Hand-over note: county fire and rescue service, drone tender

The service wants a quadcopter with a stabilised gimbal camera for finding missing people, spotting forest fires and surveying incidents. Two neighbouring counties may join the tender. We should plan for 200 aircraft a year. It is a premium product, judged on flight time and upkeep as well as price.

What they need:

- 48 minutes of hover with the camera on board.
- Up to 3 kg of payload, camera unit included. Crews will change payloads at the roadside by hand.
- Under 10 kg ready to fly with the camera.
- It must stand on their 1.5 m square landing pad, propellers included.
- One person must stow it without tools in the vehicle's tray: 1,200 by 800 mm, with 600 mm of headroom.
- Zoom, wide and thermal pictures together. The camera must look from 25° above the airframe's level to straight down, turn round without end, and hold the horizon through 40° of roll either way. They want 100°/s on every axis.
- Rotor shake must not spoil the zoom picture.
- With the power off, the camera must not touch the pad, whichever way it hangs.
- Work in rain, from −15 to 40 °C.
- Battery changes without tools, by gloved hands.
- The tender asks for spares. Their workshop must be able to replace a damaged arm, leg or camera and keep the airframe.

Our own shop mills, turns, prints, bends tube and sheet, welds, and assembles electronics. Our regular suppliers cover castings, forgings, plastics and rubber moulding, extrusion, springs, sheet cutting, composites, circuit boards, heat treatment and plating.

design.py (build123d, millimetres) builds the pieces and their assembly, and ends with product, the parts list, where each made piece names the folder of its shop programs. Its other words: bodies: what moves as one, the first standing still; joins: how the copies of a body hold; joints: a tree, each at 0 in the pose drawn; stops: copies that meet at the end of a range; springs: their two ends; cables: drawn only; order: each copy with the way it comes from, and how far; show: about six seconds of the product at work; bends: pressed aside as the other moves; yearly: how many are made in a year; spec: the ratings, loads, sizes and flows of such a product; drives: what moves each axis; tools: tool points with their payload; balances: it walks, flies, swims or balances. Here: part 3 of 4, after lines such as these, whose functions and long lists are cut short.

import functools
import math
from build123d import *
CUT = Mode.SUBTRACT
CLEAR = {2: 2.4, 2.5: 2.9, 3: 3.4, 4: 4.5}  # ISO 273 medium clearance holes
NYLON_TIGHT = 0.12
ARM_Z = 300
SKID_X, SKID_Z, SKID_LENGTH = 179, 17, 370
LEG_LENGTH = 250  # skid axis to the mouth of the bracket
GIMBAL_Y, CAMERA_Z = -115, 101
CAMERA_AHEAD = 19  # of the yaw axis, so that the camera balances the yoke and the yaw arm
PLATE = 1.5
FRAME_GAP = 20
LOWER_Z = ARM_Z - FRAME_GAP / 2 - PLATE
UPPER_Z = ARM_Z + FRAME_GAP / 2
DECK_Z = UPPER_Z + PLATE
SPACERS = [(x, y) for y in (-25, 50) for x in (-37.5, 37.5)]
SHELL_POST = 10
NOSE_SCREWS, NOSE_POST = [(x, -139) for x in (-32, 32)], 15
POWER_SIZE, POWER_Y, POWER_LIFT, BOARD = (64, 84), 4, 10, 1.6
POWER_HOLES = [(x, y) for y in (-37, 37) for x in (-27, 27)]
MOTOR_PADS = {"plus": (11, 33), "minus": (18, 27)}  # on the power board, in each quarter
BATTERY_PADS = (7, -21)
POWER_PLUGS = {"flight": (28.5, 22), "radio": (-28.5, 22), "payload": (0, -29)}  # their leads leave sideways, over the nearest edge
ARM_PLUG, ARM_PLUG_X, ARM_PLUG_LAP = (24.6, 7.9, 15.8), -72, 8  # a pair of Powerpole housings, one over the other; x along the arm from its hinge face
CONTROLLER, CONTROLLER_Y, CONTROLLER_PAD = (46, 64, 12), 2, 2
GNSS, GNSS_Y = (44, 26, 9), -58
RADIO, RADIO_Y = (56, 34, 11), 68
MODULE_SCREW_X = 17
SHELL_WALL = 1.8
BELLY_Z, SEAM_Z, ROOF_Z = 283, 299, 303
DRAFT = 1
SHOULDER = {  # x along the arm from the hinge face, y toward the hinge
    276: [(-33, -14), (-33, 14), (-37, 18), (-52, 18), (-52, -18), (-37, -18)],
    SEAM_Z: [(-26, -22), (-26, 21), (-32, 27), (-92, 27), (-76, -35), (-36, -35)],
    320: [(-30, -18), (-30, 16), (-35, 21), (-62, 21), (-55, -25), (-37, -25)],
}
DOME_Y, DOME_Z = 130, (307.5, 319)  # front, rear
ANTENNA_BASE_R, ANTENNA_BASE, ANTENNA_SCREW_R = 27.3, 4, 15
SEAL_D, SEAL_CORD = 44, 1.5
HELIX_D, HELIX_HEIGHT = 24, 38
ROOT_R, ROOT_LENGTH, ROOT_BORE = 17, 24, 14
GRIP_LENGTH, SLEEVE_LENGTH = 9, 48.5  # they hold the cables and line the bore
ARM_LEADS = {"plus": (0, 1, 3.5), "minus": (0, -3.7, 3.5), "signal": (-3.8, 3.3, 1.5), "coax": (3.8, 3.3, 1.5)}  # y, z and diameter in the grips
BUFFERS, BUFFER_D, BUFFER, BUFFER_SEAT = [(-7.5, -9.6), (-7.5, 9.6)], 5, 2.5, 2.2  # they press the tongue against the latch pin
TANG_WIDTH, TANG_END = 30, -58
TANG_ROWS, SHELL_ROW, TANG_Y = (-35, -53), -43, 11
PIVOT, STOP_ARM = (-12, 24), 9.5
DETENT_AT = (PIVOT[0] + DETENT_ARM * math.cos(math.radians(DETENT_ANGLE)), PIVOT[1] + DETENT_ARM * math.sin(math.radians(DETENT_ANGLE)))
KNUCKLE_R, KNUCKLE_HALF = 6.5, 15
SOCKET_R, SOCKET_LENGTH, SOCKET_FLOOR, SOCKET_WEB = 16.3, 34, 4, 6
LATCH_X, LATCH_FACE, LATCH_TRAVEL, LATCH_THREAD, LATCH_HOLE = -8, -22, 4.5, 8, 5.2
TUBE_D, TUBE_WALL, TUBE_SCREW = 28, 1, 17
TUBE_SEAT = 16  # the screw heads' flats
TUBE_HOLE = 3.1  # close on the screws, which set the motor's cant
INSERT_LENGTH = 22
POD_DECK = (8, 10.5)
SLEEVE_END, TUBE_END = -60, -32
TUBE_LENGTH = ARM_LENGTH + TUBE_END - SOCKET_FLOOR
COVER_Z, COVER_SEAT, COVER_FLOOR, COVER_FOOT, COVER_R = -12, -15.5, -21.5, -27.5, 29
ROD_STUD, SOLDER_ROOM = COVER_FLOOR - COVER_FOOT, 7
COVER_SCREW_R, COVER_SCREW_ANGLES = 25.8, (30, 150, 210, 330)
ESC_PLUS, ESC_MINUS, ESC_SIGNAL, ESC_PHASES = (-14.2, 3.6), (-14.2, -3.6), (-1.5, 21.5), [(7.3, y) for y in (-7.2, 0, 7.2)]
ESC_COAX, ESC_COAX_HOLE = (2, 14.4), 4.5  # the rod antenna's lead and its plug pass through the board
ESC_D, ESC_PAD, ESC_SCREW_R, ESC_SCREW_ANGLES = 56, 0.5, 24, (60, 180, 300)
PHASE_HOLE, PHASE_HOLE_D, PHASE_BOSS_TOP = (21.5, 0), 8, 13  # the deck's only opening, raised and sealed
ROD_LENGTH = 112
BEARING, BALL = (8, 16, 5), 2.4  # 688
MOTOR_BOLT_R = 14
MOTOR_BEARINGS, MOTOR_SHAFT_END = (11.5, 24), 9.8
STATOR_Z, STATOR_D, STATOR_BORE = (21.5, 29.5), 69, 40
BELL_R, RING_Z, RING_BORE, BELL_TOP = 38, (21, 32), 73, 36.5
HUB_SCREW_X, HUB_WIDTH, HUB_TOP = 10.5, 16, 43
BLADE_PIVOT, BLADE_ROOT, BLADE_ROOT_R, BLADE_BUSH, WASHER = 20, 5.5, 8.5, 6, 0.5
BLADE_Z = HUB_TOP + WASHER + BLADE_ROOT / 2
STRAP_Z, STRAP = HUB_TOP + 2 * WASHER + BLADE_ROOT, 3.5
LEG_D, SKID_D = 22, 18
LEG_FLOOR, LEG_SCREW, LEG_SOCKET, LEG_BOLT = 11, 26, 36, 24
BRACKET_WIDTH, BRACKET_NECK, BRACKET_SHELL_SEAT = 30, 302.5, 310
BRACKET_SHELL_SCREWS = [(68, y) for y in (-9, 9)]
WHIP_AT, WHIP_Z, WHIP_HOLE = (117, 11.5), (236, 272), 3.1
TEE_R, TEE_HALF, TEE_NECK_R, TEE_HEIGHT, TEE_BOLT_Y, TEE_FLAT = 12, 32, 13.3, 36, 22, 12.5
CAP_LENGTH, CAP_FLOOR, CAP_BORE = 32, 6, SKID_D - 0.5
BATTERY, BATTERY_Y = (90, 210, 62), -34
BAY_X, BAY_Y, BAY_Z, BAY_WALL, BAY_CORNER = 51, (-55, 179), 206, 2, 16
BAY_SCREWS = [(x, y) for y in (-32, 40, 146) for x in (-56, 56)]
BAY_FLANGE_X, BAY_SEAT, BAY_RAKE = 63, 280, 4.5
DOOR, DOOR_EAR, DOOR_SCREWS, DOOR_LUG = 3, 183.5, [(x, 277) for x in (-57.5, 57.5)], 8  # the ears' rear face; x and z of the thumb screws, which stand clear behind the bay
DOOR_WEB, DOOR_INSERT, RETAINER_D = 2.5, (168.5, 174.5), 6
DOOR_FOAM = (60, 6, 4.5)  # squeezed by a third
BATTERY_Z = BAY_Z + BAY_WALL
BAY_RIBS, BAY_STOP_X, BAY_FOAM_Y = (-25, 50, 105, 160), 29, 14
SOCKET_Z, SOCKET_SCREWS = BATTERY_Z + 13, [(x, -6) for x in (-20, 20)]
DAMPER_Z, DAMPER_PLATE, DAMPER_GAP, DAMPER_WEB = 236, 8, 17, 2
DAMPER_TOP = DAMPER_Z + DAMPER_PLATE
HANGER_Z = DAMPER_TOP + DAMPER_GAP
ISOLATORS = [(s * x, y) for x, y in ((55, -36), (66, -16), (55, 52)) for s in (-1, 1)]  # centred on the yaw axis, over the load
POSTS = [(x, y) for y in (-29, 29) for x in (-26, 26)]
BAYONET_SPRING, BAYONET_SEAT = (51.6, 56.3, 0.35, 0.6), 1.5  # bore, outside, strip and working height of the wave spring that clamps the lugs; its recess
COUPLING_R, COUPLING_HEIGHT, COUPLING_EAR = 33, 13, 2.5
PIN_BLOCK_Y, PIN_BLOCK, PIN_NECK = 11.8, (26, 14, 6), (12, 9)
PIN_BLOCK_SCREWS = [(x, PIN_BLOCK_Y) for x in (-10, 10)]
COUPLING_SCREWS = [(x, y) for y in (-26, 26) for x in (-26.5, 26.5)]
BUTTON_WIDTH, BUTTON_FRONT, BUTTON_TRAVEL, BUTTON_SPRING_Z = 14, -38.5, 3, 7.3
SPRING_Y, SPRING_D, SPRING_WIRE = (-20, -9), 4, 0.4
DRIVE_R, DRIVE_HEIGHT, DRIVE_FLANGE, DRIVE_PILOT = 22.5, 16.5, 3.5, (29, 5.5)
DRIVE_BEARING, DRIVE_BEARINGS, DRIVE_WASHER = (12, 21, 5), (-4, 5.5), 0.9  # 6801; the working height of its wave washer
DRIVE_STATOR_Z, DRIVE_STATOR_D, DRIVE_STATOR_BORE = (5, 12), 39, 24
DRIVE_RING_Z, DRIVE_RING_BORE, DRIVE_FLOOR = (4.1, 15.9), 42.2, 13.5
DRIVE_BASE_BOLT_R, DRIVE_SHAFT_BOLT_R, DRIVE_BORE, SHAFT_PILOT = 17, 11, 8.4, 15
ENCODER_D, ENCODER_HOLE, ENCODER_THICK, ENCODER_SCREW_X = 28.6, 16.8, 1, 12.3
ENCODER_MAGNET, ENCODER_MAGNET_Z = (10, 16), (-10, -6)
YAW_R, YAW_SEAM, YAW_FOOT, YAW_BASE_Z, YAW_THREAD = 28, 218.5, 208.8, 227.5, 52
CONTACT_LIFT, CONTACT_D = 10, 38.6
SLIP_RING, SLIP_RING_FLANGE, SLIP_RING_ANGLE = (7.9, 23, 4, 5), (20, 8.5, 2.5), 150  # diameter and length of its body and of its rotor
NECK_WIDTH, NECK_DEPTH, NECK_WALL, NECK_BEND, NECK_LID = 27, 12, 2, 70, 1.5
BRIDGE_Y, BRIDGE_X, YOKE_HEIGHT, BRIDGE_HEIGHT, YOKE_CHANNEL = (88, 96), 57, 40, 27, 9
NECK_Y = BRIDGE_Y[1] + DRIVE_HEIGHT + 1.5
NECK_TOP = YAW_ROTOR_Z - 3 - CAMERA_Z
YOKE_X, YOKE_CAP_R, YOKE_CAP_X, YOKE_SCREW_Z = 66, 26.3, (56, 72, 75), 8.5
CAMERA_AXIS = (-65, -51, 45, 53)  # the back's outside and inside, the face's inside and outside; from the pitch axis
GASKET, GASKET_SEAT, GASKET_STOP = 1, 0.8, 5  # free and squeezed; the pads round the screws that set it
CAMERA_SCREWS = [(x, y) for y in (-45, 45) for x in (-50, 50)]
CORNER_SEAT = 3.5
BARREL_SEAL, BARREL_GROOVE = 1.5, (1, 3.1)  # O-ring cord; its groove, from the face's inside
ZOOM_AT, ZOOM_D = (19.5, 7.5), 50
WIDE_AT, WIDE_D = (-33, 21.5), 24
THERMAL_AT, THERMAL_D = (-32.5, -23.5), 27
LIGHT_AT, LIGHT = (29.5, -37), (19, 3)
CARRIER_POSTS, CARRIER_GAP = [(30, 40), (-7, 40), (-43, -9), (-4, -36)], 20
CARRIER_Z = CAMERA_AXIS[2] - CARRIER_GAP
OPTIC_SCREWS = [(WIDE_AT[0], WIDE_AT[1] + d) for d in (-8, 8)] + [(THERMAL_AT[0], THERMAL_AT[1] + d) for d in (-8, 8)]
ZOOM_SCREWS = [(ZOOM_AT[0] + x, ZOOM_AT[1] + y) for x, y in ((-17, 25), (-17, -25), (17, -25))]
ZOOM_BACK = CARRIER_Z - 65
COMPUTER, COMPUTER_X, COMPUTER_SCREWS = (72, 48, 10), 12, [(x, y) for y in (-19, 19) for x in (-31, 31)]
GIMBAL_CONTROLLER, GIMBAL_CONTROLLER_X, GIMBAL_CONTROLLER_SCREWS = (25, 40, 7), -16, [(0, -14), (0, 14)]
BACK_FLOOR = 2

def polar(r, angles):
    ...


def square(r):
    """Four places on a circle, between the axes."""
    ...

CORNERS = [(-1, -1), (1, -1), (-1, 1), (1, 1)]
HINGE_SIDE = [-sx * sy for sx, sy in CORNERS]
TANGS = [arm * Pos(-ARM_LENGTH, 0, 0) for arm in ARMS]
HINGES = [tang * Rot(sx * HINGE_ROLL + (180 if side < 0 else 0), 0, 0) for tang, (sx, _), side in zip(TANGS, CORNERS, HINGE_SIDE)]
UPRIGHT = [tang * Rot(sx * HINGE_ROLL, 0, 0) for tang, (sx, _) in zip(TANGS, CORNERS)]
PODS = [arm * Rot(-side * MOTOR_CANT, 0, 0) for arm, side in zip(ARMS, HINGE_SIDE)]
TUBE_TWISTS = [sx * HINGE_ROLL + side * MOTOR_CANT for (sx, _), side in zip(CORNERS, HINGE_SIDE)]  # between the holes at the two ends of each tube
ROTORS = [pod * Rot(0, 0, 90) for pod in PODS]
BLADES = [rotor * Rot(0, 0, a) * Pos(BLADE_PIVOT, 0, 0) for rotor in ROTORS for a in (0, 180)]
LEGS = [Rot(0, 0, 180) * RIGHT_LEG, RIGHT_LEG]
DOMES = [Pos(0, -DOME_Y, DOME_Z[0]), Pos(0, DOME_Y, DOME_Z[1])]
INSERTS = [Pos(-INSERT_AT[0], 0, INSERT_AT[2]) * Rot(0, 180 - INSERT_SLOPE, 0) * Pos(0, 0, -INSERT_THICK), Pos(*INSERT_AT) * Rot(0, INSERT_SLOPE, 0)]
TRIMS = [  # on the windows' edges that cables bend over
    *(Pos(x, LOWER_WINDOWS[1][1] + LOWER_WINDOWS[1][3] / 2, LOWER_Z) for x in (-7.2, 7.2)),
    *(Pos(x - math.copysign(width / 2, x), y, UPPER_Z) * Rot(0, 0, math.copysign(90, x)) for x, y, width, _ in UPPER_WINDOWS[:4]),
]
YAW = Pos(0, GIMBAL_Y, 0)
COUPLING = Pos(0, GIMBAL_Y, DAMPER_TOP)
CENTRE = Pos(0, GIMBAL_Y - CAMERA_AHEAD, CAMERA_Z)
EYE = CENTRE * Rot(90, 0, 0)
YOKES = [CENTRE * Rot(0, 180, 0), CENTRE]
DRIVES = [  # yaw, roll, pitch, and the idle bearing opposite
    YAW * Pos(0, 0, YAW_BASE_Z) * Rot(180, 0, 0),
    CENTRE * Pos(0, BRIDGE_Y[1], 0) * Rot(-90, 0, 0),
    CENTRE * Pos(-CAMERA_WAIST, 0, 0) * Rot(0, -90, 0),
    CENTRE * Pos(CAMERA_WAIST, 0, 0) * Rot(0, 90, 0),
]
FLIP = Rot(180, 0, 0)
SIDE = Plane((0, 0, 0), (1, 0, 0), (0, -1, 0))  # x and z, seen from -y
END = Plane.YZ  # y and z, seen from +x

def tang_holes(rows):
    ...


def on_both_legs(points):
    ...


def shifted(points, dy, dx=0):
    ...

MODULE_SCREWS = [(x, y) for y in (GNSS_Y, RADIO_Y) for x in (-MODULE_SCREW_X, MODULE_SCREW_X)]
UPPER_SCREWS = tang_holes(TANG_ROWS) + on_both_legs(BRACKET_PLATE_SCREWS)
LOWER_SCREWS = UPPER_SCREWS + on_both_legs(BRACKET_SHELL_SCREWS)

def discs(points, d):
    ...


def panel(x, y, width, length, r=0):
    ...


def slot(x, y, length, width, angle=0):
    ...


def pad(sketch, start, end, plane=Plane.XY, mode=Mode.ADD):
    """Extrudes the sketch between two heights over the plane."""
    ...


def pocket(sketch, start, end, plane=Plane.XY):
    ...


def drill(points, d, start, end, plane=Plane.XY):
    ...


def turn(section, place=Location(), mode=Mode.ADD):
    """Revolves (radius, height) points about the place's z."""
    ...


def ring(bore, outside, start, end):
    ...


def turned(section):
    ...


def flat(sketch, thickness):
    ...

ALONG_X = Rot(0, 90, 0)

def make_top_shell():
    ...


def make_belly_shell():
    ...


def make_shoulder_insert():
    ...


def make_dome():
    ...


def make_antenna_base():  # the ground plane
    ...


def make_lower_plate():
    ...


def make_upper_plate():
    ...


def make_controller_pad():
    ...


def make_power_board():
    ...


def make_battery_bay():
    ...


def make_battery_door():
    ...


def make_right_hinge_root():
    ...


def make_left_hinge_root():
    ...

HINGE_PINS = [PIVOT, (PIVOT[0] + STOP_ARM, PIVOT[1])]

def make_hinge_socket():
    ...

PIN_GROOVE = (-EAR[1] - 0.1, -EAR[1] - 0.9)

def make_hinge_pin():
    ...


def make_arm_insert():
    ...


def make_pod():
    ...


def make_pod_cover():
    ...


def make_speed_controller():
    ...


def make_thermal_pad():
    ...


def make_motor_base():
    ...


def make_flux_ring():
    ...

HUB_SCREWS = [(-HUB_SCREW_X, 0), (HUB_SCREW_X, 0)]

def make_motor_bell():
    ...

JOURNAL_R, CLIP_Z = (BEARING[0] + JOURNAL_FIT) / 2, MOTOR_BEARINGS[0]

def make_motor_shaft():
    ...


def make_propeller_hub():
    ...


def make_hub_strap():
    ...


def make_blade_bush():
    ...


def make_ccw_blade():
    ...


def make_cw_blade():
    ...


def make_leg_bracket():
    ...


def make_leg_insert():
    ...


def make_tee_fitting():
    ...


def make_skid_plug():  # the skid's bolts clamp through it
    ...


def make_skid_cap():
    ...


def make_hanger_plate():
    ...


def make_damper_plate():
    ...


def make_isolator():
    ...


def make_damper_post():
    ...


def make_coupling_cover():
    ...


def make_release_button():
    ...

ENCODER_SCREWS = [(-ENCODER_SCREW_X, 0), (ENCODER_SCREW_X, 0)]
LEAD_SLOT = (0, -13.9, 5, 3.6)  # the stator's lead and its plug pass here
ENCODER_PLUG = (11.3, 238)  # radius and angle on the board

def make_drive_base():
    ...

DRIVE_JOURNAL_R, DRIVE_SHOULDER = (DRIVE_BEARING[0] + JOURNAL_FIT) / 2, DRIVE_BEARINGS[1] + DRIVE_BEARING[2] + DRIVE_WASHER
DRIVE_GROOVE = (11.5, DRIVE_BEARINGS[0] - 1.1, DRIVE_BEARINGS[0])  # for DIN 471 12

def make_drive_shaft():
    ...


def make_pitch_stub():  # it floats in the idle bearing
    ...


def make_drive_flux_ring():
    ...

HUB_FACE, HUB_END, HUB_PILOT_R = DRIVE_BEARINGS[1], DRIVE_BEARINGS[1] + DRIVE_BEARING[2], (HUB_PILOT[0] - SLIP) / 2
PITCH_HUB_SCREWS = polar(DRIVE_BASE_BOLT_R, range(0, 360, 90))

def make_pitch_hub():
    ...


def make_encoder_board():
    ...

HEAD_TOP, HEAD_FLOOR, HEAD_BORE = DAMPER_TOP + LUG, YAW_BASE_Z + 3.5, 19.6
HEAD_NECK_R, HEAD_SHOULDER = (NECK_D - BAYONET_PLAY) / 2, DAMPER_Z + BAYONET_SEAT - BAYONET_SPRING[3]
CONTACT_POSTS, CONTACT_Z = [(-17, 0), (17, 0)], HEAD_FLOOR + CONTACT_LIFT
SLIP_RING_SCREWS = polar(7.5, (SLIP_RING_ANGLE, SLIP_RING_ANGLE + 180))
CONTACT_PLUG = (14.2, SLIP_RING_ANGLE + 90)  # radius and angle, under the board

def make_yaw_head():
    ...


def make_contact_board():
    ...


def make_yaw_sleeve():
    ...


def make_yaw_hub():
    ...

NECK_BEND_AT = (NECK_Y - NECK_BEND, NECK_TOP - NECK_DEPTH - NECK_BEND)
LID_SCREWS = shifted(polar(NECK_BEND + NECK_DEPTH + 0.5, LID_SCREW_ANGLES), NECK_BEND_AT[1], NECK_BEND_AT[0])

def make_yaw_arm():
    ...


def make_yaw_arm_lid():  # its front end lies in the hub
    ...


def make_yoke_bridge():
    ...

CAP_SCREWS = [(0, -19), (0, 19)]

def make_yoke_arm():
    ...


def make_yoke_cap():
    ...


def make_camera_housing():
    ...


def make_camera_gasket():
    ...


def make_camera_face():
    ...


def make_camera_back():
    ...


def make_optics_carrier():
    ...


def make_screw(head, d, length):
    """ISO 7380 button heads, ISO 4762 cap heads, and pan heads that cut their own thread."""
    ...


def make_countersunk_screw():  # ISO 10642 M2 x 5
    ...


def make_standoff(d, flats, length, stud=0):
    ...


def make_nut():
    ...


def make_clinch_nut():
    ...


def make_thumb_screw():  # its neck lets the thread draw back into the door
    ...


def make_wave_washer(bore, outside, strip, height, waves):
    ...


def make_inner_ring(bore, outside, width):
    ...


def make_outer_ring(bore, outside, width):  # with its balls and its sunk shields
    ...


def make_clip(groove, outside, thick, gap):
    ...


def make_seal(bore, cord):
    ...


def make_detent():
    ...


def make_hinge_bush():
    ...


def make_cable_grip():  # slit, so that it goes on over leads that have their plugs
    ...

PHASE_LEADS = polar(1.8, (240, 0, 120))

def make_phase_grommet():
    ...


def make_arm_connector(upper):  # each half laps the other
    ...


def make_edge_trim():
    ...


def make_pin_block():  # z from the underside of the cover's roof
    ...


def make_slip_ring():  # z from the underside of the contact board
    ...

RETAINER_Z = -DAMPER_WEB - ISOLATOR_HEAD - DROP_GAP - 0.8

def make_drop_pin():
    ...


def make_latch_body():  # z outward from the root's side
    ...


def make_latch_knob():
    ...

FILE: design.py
def make_arm_tube(twist):
    with BuildPart() as part:
        pad(discs([(0, 0)], TUBE_D), -TUBE_LENGTH, 0, END)
        drill([(0, 0)], TUBE_D - 2 * TUBE_WALL, -TUBE_LENGTH, 0, END)
        drill([(-TUBE_SCREW, 0)], TUBE_HOLE, -TUBE_D, TUBE_D)
        drill([(TUBE_SCREW - TUBE_LENGTH, 0)], TUBE_HOLE, -TUBE_D, TUBE_D, Plane(Rot(twist, 0, 0)))
    return part.part


def make_leg_tube():
    with BuildPart() as part:
        turn(ring(LEG_D - 2 * TUBE_WALL, LEG_D, LEG_FLOOR, LEG_LENGTH + LEG_SOCKET))
        drill([(0, LEG_SCREW)], CLEAR[3], -LEG_D, LEG_D, END)
        drill([(0, LEG_LENGTH + LEG_BOLT)], 4.1, -LEG_D, LEG_D, SIDE)
    return part.part


def make_skid_tube():
    half = SKID_LENGTH / 2 - CAP_FLOOR
    with BuildPart() as part:
        pad(discs([(0, 0)], SKID_D), -half, half, SIDE)
        drill([(0, 0)], SKID_D - 2 * TUBE_WALL, -half, half, SIDE)
        drill([(-TEE_BOLT_Y, 0), (TEE_BOLT_Y, 0)], 3.2, -SKID_D, SKID_D, END)
    return part.part


def make_stator(bore, outside, z, slots, coil):
    """A laminated ring with its teeth, and a coil on each."""
    root, tip, width = bore / 2 + 2.2, outside / 2 - 1.2, math.pi * outside / slots
    with BuildPart() as part:
        turn(ring(bore, 2 * root, *z))
        with BuildSketch(Plane.XY.offset(z[0])):
            Circle(outside / 2)
            Circle(tip, mode=CUT)
            with PolarLocations(outside / 2, slots, start_angle=180 / slots):
                Rectangle(4, 0.2 * width, mode=CUT)
        extrude(amount=z[1] - z[0])
        with BuildSketch(Plane.XY.offset(z[0])):
            with PolarLocations((root + tip) / 2, slots):
                Rectangle(tip - root + 0.6, 0.3 * width)
        extrude(amount=z[1] - z[0])
        with Locations((0, 0, sum(z) / 2)):
            with PolarLocations((root + tip) / 2, slots):
                Box(tip - root - 1.6, 1.9 * math.pi * root / slots, z[1] - z[0] + 2 * coil)
    return part.part


def make_magnet_ring(bore, outside, z, poles):
    with BuildPart() as part:
        turn(ring(bore, outside, *z))
        with Locations((0, 0, sum(z) / 2)):
            with PolarLocations(bore / 2, poles):
                Box(2, 1.2, z[1] - z[0], mode=CUT)
    return part.part


def make_rod_antenna():
    return turned([(1, ROD_STUD), (1, -3), (0, -3), (0, -ROD_LENGTH), (3.4, -ROD_LENGTH), (4.2, 1.5 - ROD_LENGTH), (5.4, -20), (5.6, -13), (5, -11), (4.8, 0), (3, 0), (3, ROD_STUD)])


def make_module(size, screws=(), d=3, r=2):
    with BuildPart() as part:
        pad(panel(0, 0, *size[:2], r), 0, size[2])
        if screws:
            drill(screws, d, 0, 6)
    return part.part


def make_flight_controller():
    with BuildPart() as part:
        pad(panel(0, 0, *CONTROLLER[:2], 4), 0, CONTROLLER[2])
        chamfer(part.edges().group_by(Axis.Z)[-1], 1.5)
        for y in range(-20, 21, 10):
            for s in (-1, 1):
                pocket(panel(y, 5, 8, 4), s * (CONTROLLER[0] / 2 - 4), s * CONTROLLER[0] / 2, END)
    return part.part


BLADES_IN_SOCKET = [(x, 0, 1, 8) for x in (-BATTERY_PADS[0], BATTERY_PADS[0])]


def make_battery():
    width, length, height = BATTERY
    with BuildPart() as part:
        pad(panel(0, height / 2, width, height, 4), -length, 0, SIDE)
        chamfer(part.edges().group_by(Axis.Y)[0], 3)
        pocket(panel(0, SOCKET_Z - BATTERY_Z, 33, 16), -8.5, 0, SIDE)
        for blade in BLADES_IN_SOCKET:
            pocket(Pos(0, SOCKET_Z - BATTERY_Z) * panel(*blade), -15, 0, SIDE)
        drill([(0, height / 2)], 12, -length, 1 - length, SIDE)  # its button
        pad(panel(0, height / 2 + 12.5, 70, 10), -length - 2.4, -length, SIDE)  # its pull strap
        pocket(panel(0, height / 2 + 12.5, 54, 10), -length - 1.2, -length, SIDE)
    return part.part


def make_battery_socket():  # clear of the pack but for its floating blades
    with BuildPart() as part:
        pad(panel(0, -6, 50, 10, 3), -5, 5)
        pad(panel(0, 0, 30, 10), -7.5, 1, SIDE)
        for blade in BLADES_IN_SOCKET:
            pad(panel(*blade), -14, 0, SIDE)
        drill(SOCKET_SCREWS, 3, -5, 5)
    return part.part


def seal_bore(d):
    """The root of the O-ring's groove in a barrel: the cord is squeezed by a fifth."""
    return d - 2 * 0.8 * BARREL_SEAL


def barrel(d, mouth, front, depth, back):
    """A lens barrel with a stepped hood, and a groove for its seal."""
    r, (low, high) = d / 2 - 0.1, (CAMERA_AXIS[2] + z for z in BARREL_GROOVE)
    steps = [(mouth / 2 - k * 0.8 + j * 0.8, front - k * depth / 3) for k in (1, 2, 3) for j in (1, 0)]
    return [(0, back), (r, back), (r, low), (seal_bore(d) / 2, low), (seal_bore(d) / 2, high), (r, high), (r, front), (mouth / 2, front), *steps[:-1], (0, front - depth)]


def make_zoom_camera():
    with BuildPart() as part:
        turn(barrel(ZOOM_D, 38, CAMERA_AXIS[3] - 1, 9, CARRIER_Z - PLATE))
        pad(panel(0, 0, 42, 58, 3), ZOOM_BACK, CARRIER_Z - PLATE)
        drill(shifted([(x - ZOOM_AT[0], y) for x, y in ZOOM_SCREWS], -ZOOM_AT[1]), 2.5, CARRIER_Z - PLATE - 6, CARRIER_Z - PLATE)
    return part.part


def make_small_camera(d, mouth, front):
    with BuildPart() as part:
        turn(barrel(d, mouth, front, 4.5, CARRIER_Z))
        drill([(0, -8), (0, 8)], 2.5, CARRIER_Z, CARRIER_Z + 6)
    return part.part


def make_lens(d, floor, bulge):
    with BuildPart() as part:
        with BuildSketch(SIDE):
            with BuildLine():
                Polyline((0, floor + 1 + bulge), (0, floor), (d / 2, floor), (d / 2, floor + 1))
                TangentArc((0, floor + 1 + bulge), (d / 2, floor + 1), tangent=(1, 0))
            make_face()
        revolve(axis=Axis.Z)
    return part.part


def make_light_bar():
    with BuildPart() as part:
        pad(slot(0, 0, *LIGHT), 0, 4.8)
        pad(panel(0, 0, LIGHT[0] + 5, 8, 1), -3, 0)
    return part.part


# Cable ways


def point(place, x, y, z):
    return (place * Pos(x, y, z)).position


def way(body, place, *points):
    return [(body, point(place, *p)) for p in points]


def lead(d, colour, stops):
    places = [p for _, p in stops]
    headings = [((c - b).normalized() if c != b else Vector()) + ((b - a).normalized() if a != b else Vector()) for a, b, c in zip([places[0], *places], places, [*places[1:], places[-1]])]
    return {"d": d, "finish": f"{colour} rubber", "through": [[body, [round(v, 2) for v in p], [round(v, 3) for v in h.normalized()]] for (body, p), h in zip(stops, headings)]}


WORLD = Location()
ARM_NAMES = ["front left", "front right", "rear left", "rear right"]
POWER_TOP = LOWER_Z + PLATE + POWER_LIFT + BOARD
ESC_TOP = COVER_Z + ESC_PAD + BOARD
SLIP_ROTOR_Z = CONTACT_Z - SLIP_RING[1] - SLIP_RING[3]
ENCODERS = [drive * Pos(0, 0, -DRIVE_PILOT[1]) * FLIP for drive in DRIVES[:3]]


def down_the_arm(k, y, z):
    """From the inner end of a hinge root to the pod. Three and a half turns in the tube give 80 of slack; the fold takes 56."""
    arm = f"{ARM_NAMES[k]} arm"
    coil = [(74 + 11 * j, 0.8 * y + dy, 0.8 * z + dz) for j, (dy, dz) in enumerate(polar(8, range(0, 15 * 90, 90)))]
    return (way("frame", TANGS[k], (TANG_END - 1, y, z), (TANG_END + 10, y, z), (-20, y, z))
            + way(arm, TANGS[k], (16, y, z), (50, y, z), (59, y, z), *coil) + way(arm, PODS[k], (-63, y, z), (-54, y, z), (-44, y, z), (-31, y, z)))

def arm_leads(k):
    (sx, sy), side, arm, pod, tang = CORNERS[k], HINGE_SIDE[k], f"{ARM_NAMES[k]} arm", PODS[k], TANGS[k]
    inner = ARM_PLUG_X - 2 * ARM_PLUG[0] + ARM_PLUG_LAP
    leads = []
    for pole, colour, (x, y), up in (("plus", "red", ESC_PLUS, 1), ("minus", "black", ESC_MINUS, -1)):
        (px, py), (_, z, d), contact = MOTOR_PADS[pole], ARM_LEADS[pole], ARM_PLUG[2] * (0.5 + up / 4) - FRAME_GAP / 2
        start = way("frame", Pos(0, POWER_Y, POWER_TOP - BOARD / 2), (sx * px, sy * py, 1.3 * up), (sx * (px + up), sy * (py + 5), 4.6 * up))
        leads.append(lead(d, colour, start + way("frame", tang, (inner - 7, 0, contact + 1.5 * (up > 0)), (inner, 0, contact))))
        leads.append(lead(d, colour, way("frame", tang, (ARM_PLUG_X, 0, contact)) + down_the_arm(k, 0, z) + way(arm, pod, (-22, 0.5 * y, z - 0.3), (x - 2, y, z / 2 - 4), (x, y, ESC_TOP + 0.5))))
    window, (y, z, d) = -42 if sy < 0 else 32, ARM_LEADS["coax"]
    start = way("frame", WORLD, (sx * 22, CONTROLLER_Y + sy * 20, DECK_Z + 7), (sx * 34, window - sy * 8, DECK_Z + 6), (sx * 46, window - sy * 2, DECK_Z + 1), (sx * 49, window + sy * 10, ARM_Z + 5))
    start += way("frame", tang, (-84, side * 8, z), (-68, side * 5.5, z))
    leads.append(lead(d, "white", start + down_the_arm(k, side * y, z) + way(arm, pod, (-22, side * 2.5, 4), (-8, 2, 3.5), (-1.5, 9, 2), (-1.5, 18, -1), (*ESC_SIGNAL, ESC_TOP + 0.5))))
    for (x, py), (dx, dy) in zip(ESC_PHASES, PHASE_LEADS):
        grommet = [(PHASE_HOLE[0] + dx, dy, height) for height in (POD_DECK[0] - 1.5, POD_DECK[0], PHASE_BOSS_TOP, PHASE_BOSS_TOP + 1.5)]
        leads.append(lead(2, "black", way(arm, pod, (x, py, ESC_TOP + 0.5), (10, 0.8 * py, -3), (18 + dx, 1.5 * dy, 1), *grommet, (26 + dx, dy, STATOR_Z[0] - 2))))
    if sy > 0:
        start = way("frame", WORLD, (sx * RADIO[0] / 2, RADIO_Y - 12, DECK_Z + 7), (sx * 31, 42, DECK_Z + 6), (sx * 39.5, 29, DECK_Z + 5), (sx * 47.5, 31, UPPER_Z), (sx * 46, 48, ARM_Z + 7.5))
        start += way("frame", tang, (-86, 0, 7.6), (-74, -side * 5.5, 6.5), (-65, -side * 4.4, z + 0.4))
        leads.append(lead(d, "grey", start + down_the_arm(k, -side * y, z)
                          + way(arm, pod, (-22, -side * 2.5, 4), (-6, -1, 4), (2, 7, 1), (2, 13.6, -4), (*ESC_COAX, ESC_TOP), (2, 12, -16), (0.5, 4, -18.5), (0, 0, COVER_FLOOR))))
    return leads


def from_the_slip_ring(offset):
    """Down the yaw shaft, along the yaw arm, through the roll shaft and into the bridge."""
    (bend_y, bend_z), r = NECK_BEND_AT, NECK_BEND + NECK_DEPTH / 2
    return (way("yaw arm", CENTRE * Pos(offset, 0, 0), (0, CAMERA_AHEAD, SLIP_ROTOR_Z - CAMERA_Z), (0, CAMERA_AHEAD + 0.5, NECK_TOP - 1), (0, CAMERA_AHEAD + 7, bend_z + r),
                *((0, bend_y + y, bend_z + z) for y, z in polar(r, (90, 67, 45, 22))), (0, bend_y + r + 1, 12), (0, NECK_Y + 4.5, 1.5), (0, NECK_Y - 4, 0))
            + way("yoke", CENTRE * Pos(0, 0, offset), (0, BRIDGE_Y[1], 0), (0.5, BRIDGE_Y[0] - 2, 0), (5, BRIDGE_Y[0] - 4.5, 0), (13, BRIDGE_Y[0] - 2.6, 0)))


def into_the_camera(offset):
    """Along the bridge and the idle yoke arm, through the pitch stub and behind the zoom block."""
    return (way("yoke", CENTRE * Pos(0, 0, offset), (24, BRIDGE_Y[0] + 2, 0), (44, BRIDGE_Y[0] + 2.5, 0), (53, BRIDGE_Y[0] + 2, 0), (60, 84, 0), (61, 48, 0), (63, 35, 0), (69, 27, 0), (71.5, 12, 0), (71, 3, 0), (65, 0, 0))
            + way("camera", EYE * Pos(0, offset, 0), (51, 0, 0), (46, 0, -3), (45, 0, -12), (45, 0, ZOOM_BACK), (38, 0, ZOOM_BACK - 6)))


def gimbal_wiring():
    computer, controller = CAMERA_AXIS[0] + BACK_FLOOR + COMPUTER[2], CARRIER_Z - PLATE - GIMBAL_CONTROLLER[2]
    board = -DRIVE_PILOT[1] - ENCODER_THICK
    on_controller = lambda x, y: way("camera", EYE * Pos(GIMBAL_CONTROLLER_X + x, y, controller), (0, 0, -8), (0, 0, 0))
    to_controller = lambda offset: into_the_camera(offset) + way("camera", EYE * Pos(0, offset, 0), (2, 0, ZOOM_BACK - 6), (-7, 0, ZOOM_BACK + 4)) + on_controller(8, 3 * offset)
    from_stator = lambda k, body: way(body, DRIVES[k] * Pos(0, LEAD_SLOT[1] + 0.5, 0), (0, 0, DRIVE_STATOR_Z[0]), (0, 0, 0), (0, 0, board))
    round_board = lambda k, body, *stops: way(body, ENCODERS[k], *((*polar(r, [angle])[0], z) for r, angle, z in stops))
    from_encoder = lambda k, body: round_board(k, body, (*ENCODER_PLUG, 2.5), (15, ENCODER_PLUG[1], 2.5))
    flange = CONTACT_Z - SLIP_RING_FLANGE[2] / 2
    leads = [
        lead(1.5, "red", way("frame", YAW, *((*polar(r, [CONTACT_PLUG[1]])[0], flange) for r in (CONTACT_PLUG[0], SLIP_RING_FLANGE[1] / 2)))),
        lead(1.2, "black", from_stator(0, "frame") + way("frame", YAW, (1.5, 10.5, flange - 1), (*polar(SLIP_RING_FLANGE[1] / 2, [SLIP_RING_ANGLE - 90])[0], flange))),
        lead(1.2, "white", from_encoder(0, "frame") + round_board(0, "frame", (17, 222, 2.8), (14.5, 204, 4), (9.5, 200, 6), (5.6, 200, 6.7))),
        lead(1.2, "red", from_the_slip_ring(-0.6) + to_controller(-0.6)),
        lead(1.2, "blue", from_the_slip_ring(0.6) + into_the_camera(0.6) + way("camera", EYE, (33, 0.6, computer))),
        lead(1.2, "black", from_stator(1, "yoke") + round_board(1, "yoke", (14, 70, 4), (17, 30, 2)) + to_controller(1.8)),
        lead(1.2, "white", from_encoder(1, "yoke") + round_board(1, "yoke", (18, 260, 2.8), (18, 300, 3), (19, 335, 1.5)) + to_controller(-1.8)),
        lead(1.2, "black", from_stator(2, "camera") + way("camera", EYE, (-38, 0, 9), (-30, 0, 5)) + on_controller(-8, 0)[1:]),
        lead(1.2, "white", from_encoder(2, "camera") + round_board(2, "camera", (18, ENCODER_PLUG[1], 7)) + on_controller(-8, 8)),
        lead(2, "black", way("camera", EYE, (-14, -6, computer)) + on_controller(0, -6)),
    ]
    for start, end in (((-21, 20), [(-33, 21.5, 12), (*WIDE_AT, CARRIER_Z)]), ((-21, -20), [(-32.5, -23.5, 12), (*THERMAL_AT, CARRIER_Z)]), ((18, 12), [(18, 12, ZOOM_BACK)])):
        leads.append(lead(1.5, "black", way("camera", EYE, (*start, computer), *end)))
    return leads + [lead(1.2, "black", way("camera", EYE, (24, -21, computer), (25, -27, ZOOM_BACK), (27, -34, CARRIER_Z), (*LIGHT_AT, CAMERA_AXIS[2] - 3)))]


def wiring():
    leads = [one for k in range(4) for one in arm_leads(k)]
    frame = lambda *points: way("frame", WORLD, *points)
    deck, plugs, socket = DECK_Z + 6, POWER_TOP + 2.2, (BATTERY_Y - 6, SOCKET_Z + 5)
    for s, colour in ((1, "red"), (-1, "black")):
        x = s * BATTERY_PADS[0]
        leads.append(lead(5, colour, frame((x, *socket), (x, -44, 250), (x, -49.5, 280), (x, -46.5, 292), (x, -34, 295), (x, -22, 295.3), (x, POWER_Y + BATTERY_PADS[1], POWER_TOP - BOARD - 1))))
        leads.append(lead(1.2, "grey", frame((s * WHIP_AT[0], WHIP_AT[1], WHIP_Z[1] + 4), (s * 116, 13, 284), (s * 104, 19.5, 294), (s * 88, 20, SEAM_Z), (s * 72, 20, SEAM_Z), (s * 54, 24, 302), (s * 46, 28, DECK_Z + 1),
                                             (s * 33, 37, DECK_Z + 3), (s * 24, RADIO_Y - RADIO[1] / 2, DECK_Z + 4))))
    flight, radio, payload = ((x, POWER_Y + y, plugs) for x, y in POWER_PLUGS.values())
    to_coupling = lambda x: way("frame", YAW, (x, 9, 295), (x, 0, 285), (x, -4, 277), (x, 1, 270.5), (x, PIN_BLOCK_Y - 1.5, 265.5), (x, PIN_BLOCK_Y, DAMPER_TOP + COUPLING_HEIGHT + 2))  # slack for the isolators
    return leads + gimbal_wiring() + [
        lead(2.5, "white", frame(flight, (39, flight[1], plugs), (46, 25, 307), (46.5, 24, DECK_Z + 2), (39, 18, deck + 1), (CONTROLLER[0] / 2, 12, deck + 1))),
        lead(2.5, "white", frame(radio, (-39, radio[1], plugs), (-46, 31, 307), (-46.5, 37, DECK_Z + 2), (-36, 42, deck), (-26, RADIO_Y - RADIO[1] / 2, deck))),
        lead(2, "white", frame((0, CONTROLLER_Y - CONTROLLER[1] / 2, deck), (0, GNSS_Y + GNSS[1] / 2, deck))),
        lead(2, "white", frame((0, CONTROLLER_Y + CONTROLLER[1] / 2, deck), (0, RADIO_Y - RADIO[1] / 2, deck))),
        lead(1.5, "grey", frame((0, GNSS_Y - GNSS[1] / 2, deck), (0, -82, 315), (0, -92, 303), (0, -110, 300), (0, -126, 299), (0, -DOME_Y, 305), (0, -DOME_Y, DOME_Z[0] + ANTENNA_BASE))),
        lead(1.5, "grey", frame((GNSS[0] / 2, GNSS_Y, deck), (29, -48, deck + 1), (30, -20, 322), (30, 20, 323), (26, 48, 325), (14, 70, 324.3), (7, 86, 323.8), (3, 99, 314), (0, 116, 310), (0, 127, 311.5), (0, DOME_Y, 317),
                                (0, DOME_Y, DOME_Z[1] + ANTENNA_BASE))),
        lead(1.5, "white", frame((0, *socket), (0, -44, 250), (0, -50, 280), (-1, -53, 293), (-7, -55, 302), (-17, -49, 307.3), (-32, -44, 307.3), (-44, -41, 306.5), (-47, -37, DECK_Z + 1), (-39, -33, deck), (-29, -24, deck + 1),
                                 (-CONTROLLER[0] / 2, -20, deck + 1))),
        lead(3, "red", frame(payload, (0, -48, plugs), (3.5, -80, 301)) + to_coupling(3.5)),
        lead(3, "blue", frame((-14, RADIO_Y - RADIO[1] / 2, deck + 1), (-22, 42, 321), (-28.5, 22, 322), (-29, -20, 322), (-29, -55, 319), (-23, -78, 316), (-13, -90, 306)) + to_coupling(-3.5)),
        lead(2, "white", frame((-14, CONTROLLER_Y - CONTROLLER[1] / 2, deck), (-23, -40, deck - 1), (-25, -60, 314.5), (-19, -78, 313.5), (-9, -86, 304), (-2, -96, 298)) + to_coupling(0)),
    ]


def at(place, points, z, turned_by=Location()):
    return [place * Pos(x, y, z) * turned_by for x, y in points]


if __name__ == "__main__":
    m3x6, m3x8, m3x12, m3x16, m3x25 = (make_screw("button", 3, length) for length in (6, 8, 12, 16, 25))
    m25x6, m25x8, m25x10 = (make_screw("button", 2.5, length) for length in (6, 8, 10))
    cap_m2, cap_m3, cap_m3x12, cap_m4 = make_screw("cap", 2, 4), make_screw("cap", 3, 8), make_screw("cap", 3, 12), make_screw("cap", 4, 30)
    ccw_blade, cw_blade, left_root, right_root = make_ccw_blade(), make_cw_blade(), make_left_hinge_root(), make_right_hinge_root()
    pins = [upright * Pos(x, side * y, 0) for upright, side in zip(UPRIGHT, HINGE_SIDE) for x, y in HINGE_PINS]
    latches = [hinge * Pos(LATCH_X, LATCH_FACE, 0) * Rot(90, 0, 0) for hinge in HINGES]
    motor_bearings = [pod * Pos(0, 0, z) for pod in PODS for z in MOTOR_BEARINGS]
    drive_bearings = [drive * Pos(0, 0, z) for drive in DRIVES[:3] for z in DRIVE_BEARINGS] + [DRIVES[3] * Pos(0, 0, HUB_FACE)]
    foam = flat(panel(0, 0, *DOOR_FOAM[:2]), DOOR_FOAM[2])
    door_screws = [Pos(x, 0, z) * Rot(-90, 0, 0) for x, z in DOOR_SCREWS]
    lid = CENTRE * Pos(NECK_WIDTH / 2 - NECK_LID, 0, 0) * END.location
    barrel_seal = lambda d: Pos(0, 0, CAMERA_AXIS[2] + sum(BARREL_GROOVE) / 2) * make_seal((seal_bore(d) + d) / 2 - BARREL_SEAL, BARREL_SEAL)
    caps = [yoke * Pos(YOKE_CAP_X[1], 0, 0) * Rot(90, 0, 0) * Rot(0, 90, 0) for yoke in YOKES]
    socket = Pos(0, BATTERY_Y, SOCKET_Z)
    floor, camera_back, camera_front = LOWER_Z + PLATE, CAMERA_AXIS[0], CAMERA_AXIS[2]
    faces = CAMERA_AXIS[3] - 1, CAMERA_AXIS[3] - 4, CAMERA_AXIS[3] - 3.5

    def copies(piece, places):
        return [place * piece for place in places]

    assembly = Compound(children=[
        Pos(0, 0, LOWER_Z) * make_lower_plate(),  # Lower plate-1
        Pos(0, 0, UPPER_Z) * make_upper_plate(),  # Upper plate-1
        make_top_shell(),  # Top shell-1
        make_belly_shell(),  # Belly shell-1
        *copies(make_shoulder_insert(), INSERTS),  # Shoulder insert
        *copies(make_clinch_nut(), at(WORLD, BAY_SCREWS, floor)),  # Clinch nut
        *copies(make_edge_trim(), TRIMS),  # Edge trim
        *copies(make_standoff(3, 5.5, FRAME_GAP), at(WORLD, SPACERS, floor)),  # Frame spacer
        *copies(make_standoff(3, 5.5, POWER_LIFT), at(Pos(0, POWER_Y, 0), POWER_HOLES, floor)),  # Board standoff
        *copies(make_standoff(3, 5.5, SHELL_POST, 6), at(WORLD, SPACERS, DECK_Z)),  # Shell post
        *copies(make_standoff(3, 5.5, NOSE_POST), at(WORLD, NOSE_SCREWS, floor)),  # Nose post
        *copies(m3x6, at(WORLD, SPACERS + shifted(POWER_HOLES, POWER_Y) + NOSE_SCREWS, LOWER_Z, FLIP)),  # Spacer screw, thread lock
        Pos(0, POWER_Y, floor + POWER_LIFT) * make_power_board(),  # Power board-1
        *copies(m3x6, at(Pos(0, POWER_Y, 0), POWER_HOLES, POWER_TOP)),  # Power board screw
        *copies(make_arm_connector(0), [tang * Pos(ARM_PLUG_X - 2 * ARM_PLUG[0] + ARM_PLUG_LAP, 0, -FRAME_GAP / 2) for tang in TANGS]),  # Arm socket
        *copies(make_arm_connector(1), [tang * Pos(ARM_PLUG_X, 0, -FRAME_GAP / 2) * Rot(0, 0, 180) for tang in TANGS]),  # Arm plug
        *copies(m3x8, at(WORLD, LOWER_SCREWS, LOWER_Z, FLIP)),  # Lower plate screw, thread lock
        *copies(m3x8, at(WORLD, UPPER_SCREWS, DECK_Z)),  # Upper plate screw, thread lock
        Pos(0, CONTROLLER_Y, DECK_Z) * make_controller_pad(),  # Controller pad-1
        Pos(0, CONTROLLER_Y, DECK_Z + CONTROLLER_PAD) * make_flight_controller(),  # Flight controller-1
        Pos(0, GNSS_Y, DECK_Z) * make_module(GNSS, [(-MODULE_SCREW_X, 0), (MODULE_SCREW_X, 0)]),  # GNSS receiver-1
        Pos(0, RADIO_Y, DECK_Z) * make_module(RADIO, [(-MODULE_SCREW_X, 0), (MODULE_SCREW_X, 0)]),  # Radio-1
        *copies(m3x6, at(WORLD, MODULE_SCREWS, UPPER_Z, FLIP)),  # Module screw, thread lock
        *copies(m3x16, at(WORLD, tang_holes([SHELL_ROW]), max(SHOULDER))),  # Shoulder screw
        *copies(m3x16, at(WORLD, tang_holes([SHELL_ROW]), min(SHOULDER) + 3, FLIP)),  # Belly screw
        *copies(m3x8, at(WORLD, SPACERS, DECK_Z + SHELL_POST + 2.5) + at(WORLD, NOSE_SCREWS, DOME_Z[0])),  # Roof screw
        *copies(cap_m3x12, at(WORLD, on_both_legs(BRACKET_SHELL_SCREWS), BRACKET_SHELL_SEAT)),  # Waist screw
        *copies(make_dome(), DOMES),  # Dome
        *copies(make_antenna_base(), DOMES),  # Antenna base
        *copies(turned([(0, 0), (HELIX_D / 2, 0), (HELIX_D / 2, HELIX_HEIGHT), (0, HELIX_HEIGHT)]), [dome * Pos(0, 0, ANTENNA_BASE) for dome in DOMES]),  # GNSS antenna
        *copies(make_seal(SEAL_D, SEAL_CORD), [dome * Pos(0, 0, 0.39 * SEAL_CORD) for dome in DOMES]),  # Dome seal
        *copies(m3x6, [p for dome in DOMES for p in at(dome, polar(ANTENNA_SCREW_R, (90, 210, 330)), -SHELL_WALL, FLIP)]),  # Dome screw
        make_battery_bay(),  # Battery bay-1
        *copies(m3x12, at(WORLD, BAY_SCREWS, BAY_SEAT, FLIP)),  # Bay screw
        socket * make_battery_socket(),  # Battery socket-1
        *copies(m3x16, at(Pos(0, BATTERY_Y, 0), SOCKET_SCREWS, BAY_Z, FLIP)),  # Socket screw
        *copies(foam, [Pos(0, BAY_FOAM_Y, BELLY_Z) * Rot(0, 0, a) * Pos(0, BAY_X - BAY_WALL, 0) * Rot(90 - DRAFT, 0, 0) * Pos(0, -44, 0) for a in (90, -90)]),  # Bay foam
        Pos(0, BATTERY_Y, BATTERY_Z) * make_battery(),  # Battery-1
        make_battery_door(),  # Battery door-1
        *copies(foam, [Pos(0, BAY_Y[1], BATTERY_Z + z) * Rot(90, 0, 0) for z in (9, 53)]),  # Door foam
        *copies(turned(ring(3, 4, -6, 0)), [screw * Pos(0, 0, DOOR_INSERT[1]) for screw in door_screws]),  # Door insert
        *copies(make_thumb_screw(), [screw * Pos(0, 0, DOOR_EAR) for screw in door_screws]),  # Door thumb screw
        *copies(turned(ring(2.3, RETAINER_D, -0.5, 0)), [screw * Pos(0, 0, DOOR_EAR - DOOR_WEB) for screw in door_screws]),  # Door screw retainer
        *copies(left_root, HINGES[0::2]),  # Left hinge root
        *copies(right_root, HINGES[1::2]),  # Right hinge root
        *copies(make_hinge_bush(), [hinge * Pos(*PIVOT, 0) * side * Pos(0, 0, KNUCKLE_HALF) for hinge in HINGES for side in (WORLD, FLIP)]),  # Hinge bush
        *copies(turned(ring(ROOT_BORE - 1.5, ROOT_BORE + NYLON_TIGHT, 0, SLEEVE_LENGTH)), [tang * Pos(x, 0, 0) * ALONG_X for tang in TANGS for x in (TANG_END + GRIP_LENGTH, 0.5)]),  # Cable sleeve
        *copies(make_cable_grip(), [p for tang, pod in zip(TANGS, PODS) for p in (tang * Pos(TANG_END, 0, 0), pod * Pos(TUBE_END - INSERT_LENGTH, 0, 0))]),  # Cable grip
        *copies(turned(ring(0, BUFFER_D, -BUFFER_SEAT, BUFFER - BUFFER_SEAT)), [hinge * Pos(0, y, z) * ALONG_X for hinge in HINGES for y, z in BUFFERS]),  # Hinge buffer
        *copies(make_detent(), [hinge * Pos(*DETENT_AT, 0) for hinge in HINGES]),  # Fold detent
        *copies(make_latch_body(), latches),  # Latch body
        *copies(make_latch_knob(), latches),  # Latch knob
        *copies(make_hinge_socket(), HINGES),  # Hinge socket
        *copies(make_hinge_pin(), pins),  # Hinge pin
        *copies(make_clip(4, 9, 0.7, 3.4), [pin * Pos(0, 0, PIN_GROOVE[0] - 0.7) for pin in pins]),  # Hinge clip
        PODS[0] * Pos(TUBE_END, 0, 0) * make_arm_tube(TUBE_TWISTS[0]),  # Front left arm tube-1
        PODS[1] * Pos(TUBE_END, 0, 0) * make_arm_tube(TUBE_TWISTS[1]),  # Front right arm tube-1
        PODS[2] * Pos(TUBE_END, 0, 0) * make_arm_tube(TUBE_TWISTS[2]),  # Rear left arm tube-1
        PODS[3] * Pos(TUBE_END, 0, 0) * make_arm_tube(TUBE_TWISTS[3]),  # Rear right arm tube-1
        *copies(make_arm_insert(), [p * Rot(0, 90, 0) for upright, pod in zip(UPRIGHT, PODS) for p in (upright * Pos(SOCKET_FLOOR, 0, 0), pod * Pos(TUBE_END, 0, 0) * Rot(0, 0, 180))]),  # Arm insert
        *copies(m3x8, [p * side * Pos(0, 0, TUBE_SEAT) for upright, pod in zip(UPRIGHT, PODS) for p in (upright * Pos(SOCKET_FLOOR + TUBE_SCREW, 0, 0), pod * Pos(TUBE_END - TUBE_SCREW, 0, 0)) for side in (WORLD, FLIP)]),  # Tube screw
        *copies(make_pod(), PODS),  # Pod
        *copies(make_phase_grommet(), [pod * Pos(*PHASE_HOLE, 0) for pod in PODS]),  # Phase grommet
        *copies(make_pod_cover(), PODS),  # Pod cover
        *copies(make_screw("pan", 2.9, 13), [p for pod in PODS for p in at(pod, polar(COVER_SCREW_R, COVER_SCREW_ANGLES), COVER_SEAT, FLIP)]),  # Cover screw
        *copies(make_thermal_pad(), [pod * Pos(0, 0, COVER_Z) for pod in PODS]),  # Thermal pad
        *copies(make_speed_controller(), [pod * Pos(0, 0, COVER_Z + ESC_PAD) for pod in PODS]),  # Speed controller
        *copies(m25x6, [p for pod in PODS for p in at(pod, polar(ESC_SCREW_R, ESC_SCREW_ANGLES), ESC_TOP)]),  # Controller screw
        *copies(turned([(0, -6), (2.4, -6), (3, -5.4), (3, 0), (0, 0)]), [pod * Pos(0, 0, COVER_FOOT) * FLIP for pod in PODS[:2]]),  # Cover plug
        *copies(make_rod_antenna(), [pod * Pos(0, 0, COVER_FOOT) for pod in PODS[2:]]),  # Rod antenna
        *copies(make_motor_base(), PODS),  # Motor base
        *copies(turned(ring(3.2, 7, 0, WASHER)), [p for pod in PODS for p in at(pod, square(MOTOR_BOLT_R), POD_DECK[0] - WASHER)]),  # Motor washer
        *copies(m3x8, [p for pod in PODS for p in at(pod, square(MOTOR_BOLT_R), POD_DECK[0] - WASHER, FLIP)]),  # Motor screw, thread lock
        *copies(make_stator(STATOR_BORE, STATOR_D, STATOR_Z, 24, 2), PODS),  # Motor stator
        *copies(make_outer_ring(*BEARING), motor_bearings),  # Motor bearing outer
        *copies(make_inner_ring(*BEARING), motor_bearings),  # Motor bearing inner
        *copies(make_motor_shaft(), PODS),  # Motor shaft
        *copies(make_clip(7.6, 10.6, 0.8, 1.8), [pod * Pos(0, 0, CLIP_Z - 0.8) for pod in PODS]),  # Motor circlip
        *copies(make_wave_washer(8.2, 10.6, 0.15, STATOR_Z[1] - MOTOR_BEARINGS[1] - BEARING[2], 3), [pod * Pos(0, 0, MOTOR_BEARINGS[1] + BEARING[2]) for pod in PODS]),  # Motor wave washer
        *copies(make_motor_bell(), ROTORS),  # Motor bell
        *copies(make_flux_ring(), ROTORS),  # Flux ring
        *copies(make_magnet_ring(STATOR_D + 0.8, RING_BORE - 0.1, STATOR_Z, 28), ROTORS),  # Motor magnets
        *copies(make_propeller_hub(), ROTORS),  # Propeller hub
        *copies(cap_m3, [p for rotor in ROTORS for p in at(rotor, HUB_SCREWS, HUB_TOP - 3)]),  # Hub screw, thread lock
        *copies(make_blade_bush(), BLADES),  # Blade bush
        *copies(turned(ring(BLADE_BUSH + 0.1, 13, 0, WASHER)), [blade * Pos(0, 0, HUB_TOP) for blade in BLADES]),  # Blade washer
        *copies(turned(ring(6.4, 12, -0.2, WASHER)), [blade * Pos(0, 0, STRAP_Z - WASHER) for blade in BLADES]),  # Blade wave washer
        *copies(ccw_blade, [blade * Pos(0, 0, BLADE_Z) for blade in BLADES[:2] + BLADES[6:]]),  # CCW propeller blade
        *copies(cw_blade, [blade * Pos(0, 0, BLADE_Z) for blade in BLADES[2:6]]),  # CW propeller blade
        *copies(make_hub_strap(), [rotor * Pos(0, 0, STRAP_Z) for rotor in ROTORS]),  # Hub strap
        *copies(make_screw("button", 4, 16), [blade * Pos(0, 0, STRAP_Z + STRAP) for blade in BLADES]),  # Pivot screw, thread lock
        *copies(make_leg_bracket(), [leg * Pos(0, 0, LEG_LENGTH) for leg in LEGS]),  # Leg bracket
        *copies(turned([(0, WHIP_Z[0]), (1.48, WHIP_Z[0]), (1.48, WHIP_Z[1] + 4), (0, WHIP_Z[1] + 4)]), [Pos(s * WHIP_AT[0], WHIP_AT[1], 0) for s in (-1, 1)]),  # Whip antenna
        *copies(make_leg_tube(), LEGS),  # Leg tube
        *copies(cap_m4, [leg * Pos(0, -BRACKET_WIDTH / 2, LEG_LENGTH + LEG_BOLT) * Rot(90, 0, 0) for leg in LEGS]),  # Leg bolt
        *copies(make_leg_insert(), [leg * Pos(0, 0, LEG_FLOOR) for leg in LEGS]),  # Leg insert
        *copies(make_tee_fitting(), LEGS),  # Tee fitting
        *copies(m3x8, [leg * Pos(s * 13, 0, LEG_SCREW) * Rot(0, s * 90, 0) for leg in LEGS for s in (-1, 1)]),  # Tee screw
        *copies(make_skid_tube(), LEGS),  # Skid tube
        *copies(make_skid_plug(), LEGS),  # Skid plug
        *copies(m3x25, [leg * Pos(TEE_FLAT, s * TEE_BOLT_Y, 0) * ALONG_X for leg in LEGS for s in (-1, 1)]),  # Skid bolt, thread lock
        *copies(make_nut(), [leg * Pos(-TEE_FLAT, s * TEE_BOLT_Y, 0) * END.location for leg in LEGS for s in (-1, 1)]),  # Skid nut
        *copies(make_skid_cap(), [leg * Pos(0, s * SKID_LENGTH / 2, 0) * Rot(s * 90, 0, 0) for leg in LEGS for s in (-1, 1)]),  # Skid cap
        *copies(make_damper_post(), at(YAW, POSTS, HANGER_Z + DAMPER_PLATE)),  # Damper post
        *copies(m3x8, at(YAW, POSTS, floor)),  # Post screw, thread lock
        *copies(m3x8, at(YAW, POSTS, HANGER_Z + DAMPER_PLATE - DAMPER_WEB, FLIP)),  # Hanger screw
        YAW * Pos(0, 0, HANGER_Z) * make_hanger_plate(),  # Hanger plate-1
        *copies(make_isolator(), at(YAW, ISOLATORS, DAMPER_TOP)),  # Isolator
        *copies(make_drop_pin(), at(YAW, ISOLATORS, DAMPER_TOP)),  # Drop pin
        *copies(turned(ring(2.8, 14, RETAINER_Z, RETAINER_Z + 0.8)), at(YAW, ISOLATORS, DAMPER_TOP)),  # Drop pin retainer
        YAW * Pos(0, 0, DAMPER_Z) * make_damper_plate(),  # Damper plate-1
        COUPLING * make_coupling_cover(),  # Coupling cover-1
        COUPLING * Pos(0, 0, COUPLING_HEIGHT - 2) * make_pin_block(),  # Pin block-1
        *copies(m25x6, at(COUPLING, PIN_BLOCK_SCREWS, COUPLING_HEIGHT)),  # Pin block screw
        YAW * Pos(0, 0, HEAD_SHOULDER) * make_wave_washer(*BAYONET_SPRING, 7),  # Bayonet spring-1
        *copies(cap_m3, at(COUPLING, COUPLING_SCREWS, COUPLING_EAR)),  # Coupling screw
        COUPLING * make_release_button(),  # Release button-1
        COUPLING * Pos(0, SPRING_Y[0], BUTTON_SPRING_Z) * Rot(-90, 0, 0) * turned(ring(SPRING_D - 2 * SPRING_WIRE, SPRING_D, 0, SPRING_Y[1] - SPRING_Y[0])),  # Button spring-1

        YAW * make_yaw_head(),  # Yaw head-1
        YAW * make_yaw_sleeve(),  # Yaw sleeve-1
        *copies(make_standoff(2.5, 4.5, CONTACT_LIFT, 3), at(YAW, CONTACT_POSTS, HEAD_FLOOR, Rot(0, 0, 30))),  # Gimbal standoff
        YAW * Pos(0, 0, CONTACT_Z) * make_contact_board(),  # Contact board-1
        *copies(m25x6, at(YAW, CONTACT_POSTS, CONTACT_Z + BOARD)),  # Gimbal board screw
        YAW * Pos(0, 0, CONTACT_Z) * make_slip_ring(),  # Slip ring-1
        YAW * Pos(0, 0, SLIP_ROTOR_Z) * turned(ring(0, SLIP_RING[2], 0, SLIP_RING[3] + 10)),  # Slip ring rotor-1
        YAW * Pos(0, 0, SLIP_ROTOR_Z) * turned(ring(SLIP_RING[2] - 0.2, DRIVE_BORE + 0.2, 0, 4)),  # Slip ring bush-1
        *copies(cap_m2, at(YAW, SLIP_RING_SCREWS, CONTACT_Z + BOARD)),  # Slip ring screw
        *copies(make_drive_base(), DRIVES[:3]),  # Drive base
        *copies(m25x6, [p for drive, wall in zip(DRIVES, (HEAD_FLOOR - YAW_BASE_Z, 3, 2.5)) for p in at(drive, square(DRIVE_BASE_BOLT_R), -wall, FLIP)]),  # Drive base screw
        *copies(make_stator(DRIVE_STATOR_BORE, DRIVE_STATOR_D, DRIVE_STATOR_Z, 12, 1), DRIVES[:3]),  # Gimbal stator
        *copies(make_outer_ring(*DRIVE_BEARING), drive_bearings),  # Drive bearing outer
        *copies(make_inner_ring(*DRIVE_BEARING), drive_bearings),  # Drive bearing inner
        *copies(make_drive_shaft(), DRIVES[:3]),  # Drive shaft
        *copies(make_drive_flux_ring(), DRIVES[:3]),  # Drive flux ring
        *copies(make_magnet_ring(DRIVE_STATOR_D + 0.6, DRIVE_RING_BORE - 0.1, DRIVE_STATOR_Z, 14), DRIVES[:3]),  # Gimbal magnets
        *copies(make_wave_washer(12.8, 15.6, 0.2, DRIVE_WASHER, 3), [drive * Pos(0, 0, DRIVE_SHOULDER - DRIVE_WASHER) for drive in DRIVES[:3]]),  # Drive wave washer
        *copies(make_clip(DRIVE_GROOVE[0], 15, 1, 2.4), [drive * Pos(0, 0, DRIVE_GROOVE[2] - 1) for drive in DRIVES[:3]]),  # Drive circlip
        *copies(turned(ring(*ENCODER_MAGNET, *ENCODER_MAGNET_Z)), DRIVES[:3]),  # Encoder magnet
        *copies(make_encoder_board(), ENCODERS),  # Encoder board
        *copies(cap_m2, [p for encoder in ENCODERS for p in at(encoder, ENCODER_SCREWS, ENCODER_THICK)]),  # Encoder screw
        DRIVES[3] * make_pitch_hub(),  # Pitch hub-1
        *copies(m25x8, at(DRIVES[3], PITCH_HUB_SCREWS, HUB_FACE)),  # Pitch hub screw
        DRIVES[3] * make_pitch_stub(),  # Pitch stub-1
        YAW * make_yaw_hub(),  # Yaw hub-1
        CENTRE * make_yaw_arm(),  # Yaw arm-1
        lid * make_yaw_arm_lid(),  # Yaw arm lid-1
        *copies(make_countersunk_screw(), at(lid, LID_SCREWS, NECK_LID)),  # Lid screw
        *copies(m25x8, at(DRIVES[0], square(DRIVE_SHAFT_BOLT_R), DRIVE_HEIGHT + 3 + NECK_WALL)),  # Yaw arm screw
        *copies(m25x6, [p for drive, wall in zip(DRIVES[1:], (1.5 + NECK_WALL, 3, 3)) for p in at(drive, square(DRIVE_SHAFT_BOLT_R), DRIVE_HEIGHT + wall)]),  # Drive shaft screw
        CENTRE * make_yoke_bridge(),  # Yoke bridge-1
        *copies(make_yoke_arm(), YOKES),  # Yoke arm
        *copies(cap_m3x12, [yoke * Pos(BRIDGE_X + 6, sum(BRIDGE_Y) / 2, s * YOKE_SCREW_Z) * ALONG_X for yoke in YOKES for s in (-1, 1)]),  # Yoke screw
        *copies(make_yoke_cap(), caps),  # Yoke cap
        *copies(make_screw("cap", 2, 3), [p for cap in caps for p in at(cap, CAP_SCREWS, 1)]),  # Yoke cap screw
        EYE * make_camera_housing(),  # Camera housing-1
        EYE * make_camera_face(),  # Camera face-1
        EYE * make_camera_back(),  # Camera back-1
        *copies(make_camera_gasket(), [EYE * Pos(0, 0, z) for z in (camera_front - GASKET, CAMERA_AXIS[1])]),  # Camera gasket
        *copies(m25x10, at(EYE, CAMERA_SCREWS, camera_front + CORNER_SEAT) + at(EYE, CAMERA_SCREWS, CAMERA_AXIS[1] - CORNER_SEAT, FLIP)),  # Camera screw
        *copies(make_standoff(2.5, 4.5, CARRIER_GAP, 4), at(EYE, CARRIER_POSTS, camera_front, FLIP)),  # Carrier standoff
        EYE * Pos(0, 0, CARRIER_Z - PLATE) * make_optics_carrier(),  # Optics carrier-1
        *copies(m25x6, at(EYE, CARRIER_POSTS + OPTIC_SCREWS, CARRIER_Z - PLATE, FLIP) + at(EYE, ZOOM_SCREWS + shifted(GIMBAL_CONTROLLER_SCREWS, 0, GIMBAL_CONTROLLER_X), CARRIER_Z)),  # Optics screw
        EYE * Pos(GIMBAL_CONTROLLER_X, 0, CARRIER_Z - PLATE) * FLIP * make_module(GIMBAL_CONTROLLER, GIMBAL_CONTROLLER_SCREWS, 2.5),  # Gimbal controller-1
        EYE * Pos(*ZOOM_AT, 0) * make_zoom_camera(),  # Zoom camera-1
        EYE * Pos(*ZOOM_AT, 0) * make_lens(33, faces[0] - 9, 4),  # Zoom lens-1
        EYE * Pos(*ZOOM_AT, 0) * barrel_seal(ZOOM_D),  # Zoom seal-1
        EYE * Pos(*WIDE_AT, 0) * make_small_camera(WIDE_D, 17, faces[1]),  # Wide camera-1
        EYE * Pos(*WIDE_AT, 0) * make_lens(12, faces[1] - 4.5, 2.5),  # Wide lens-1
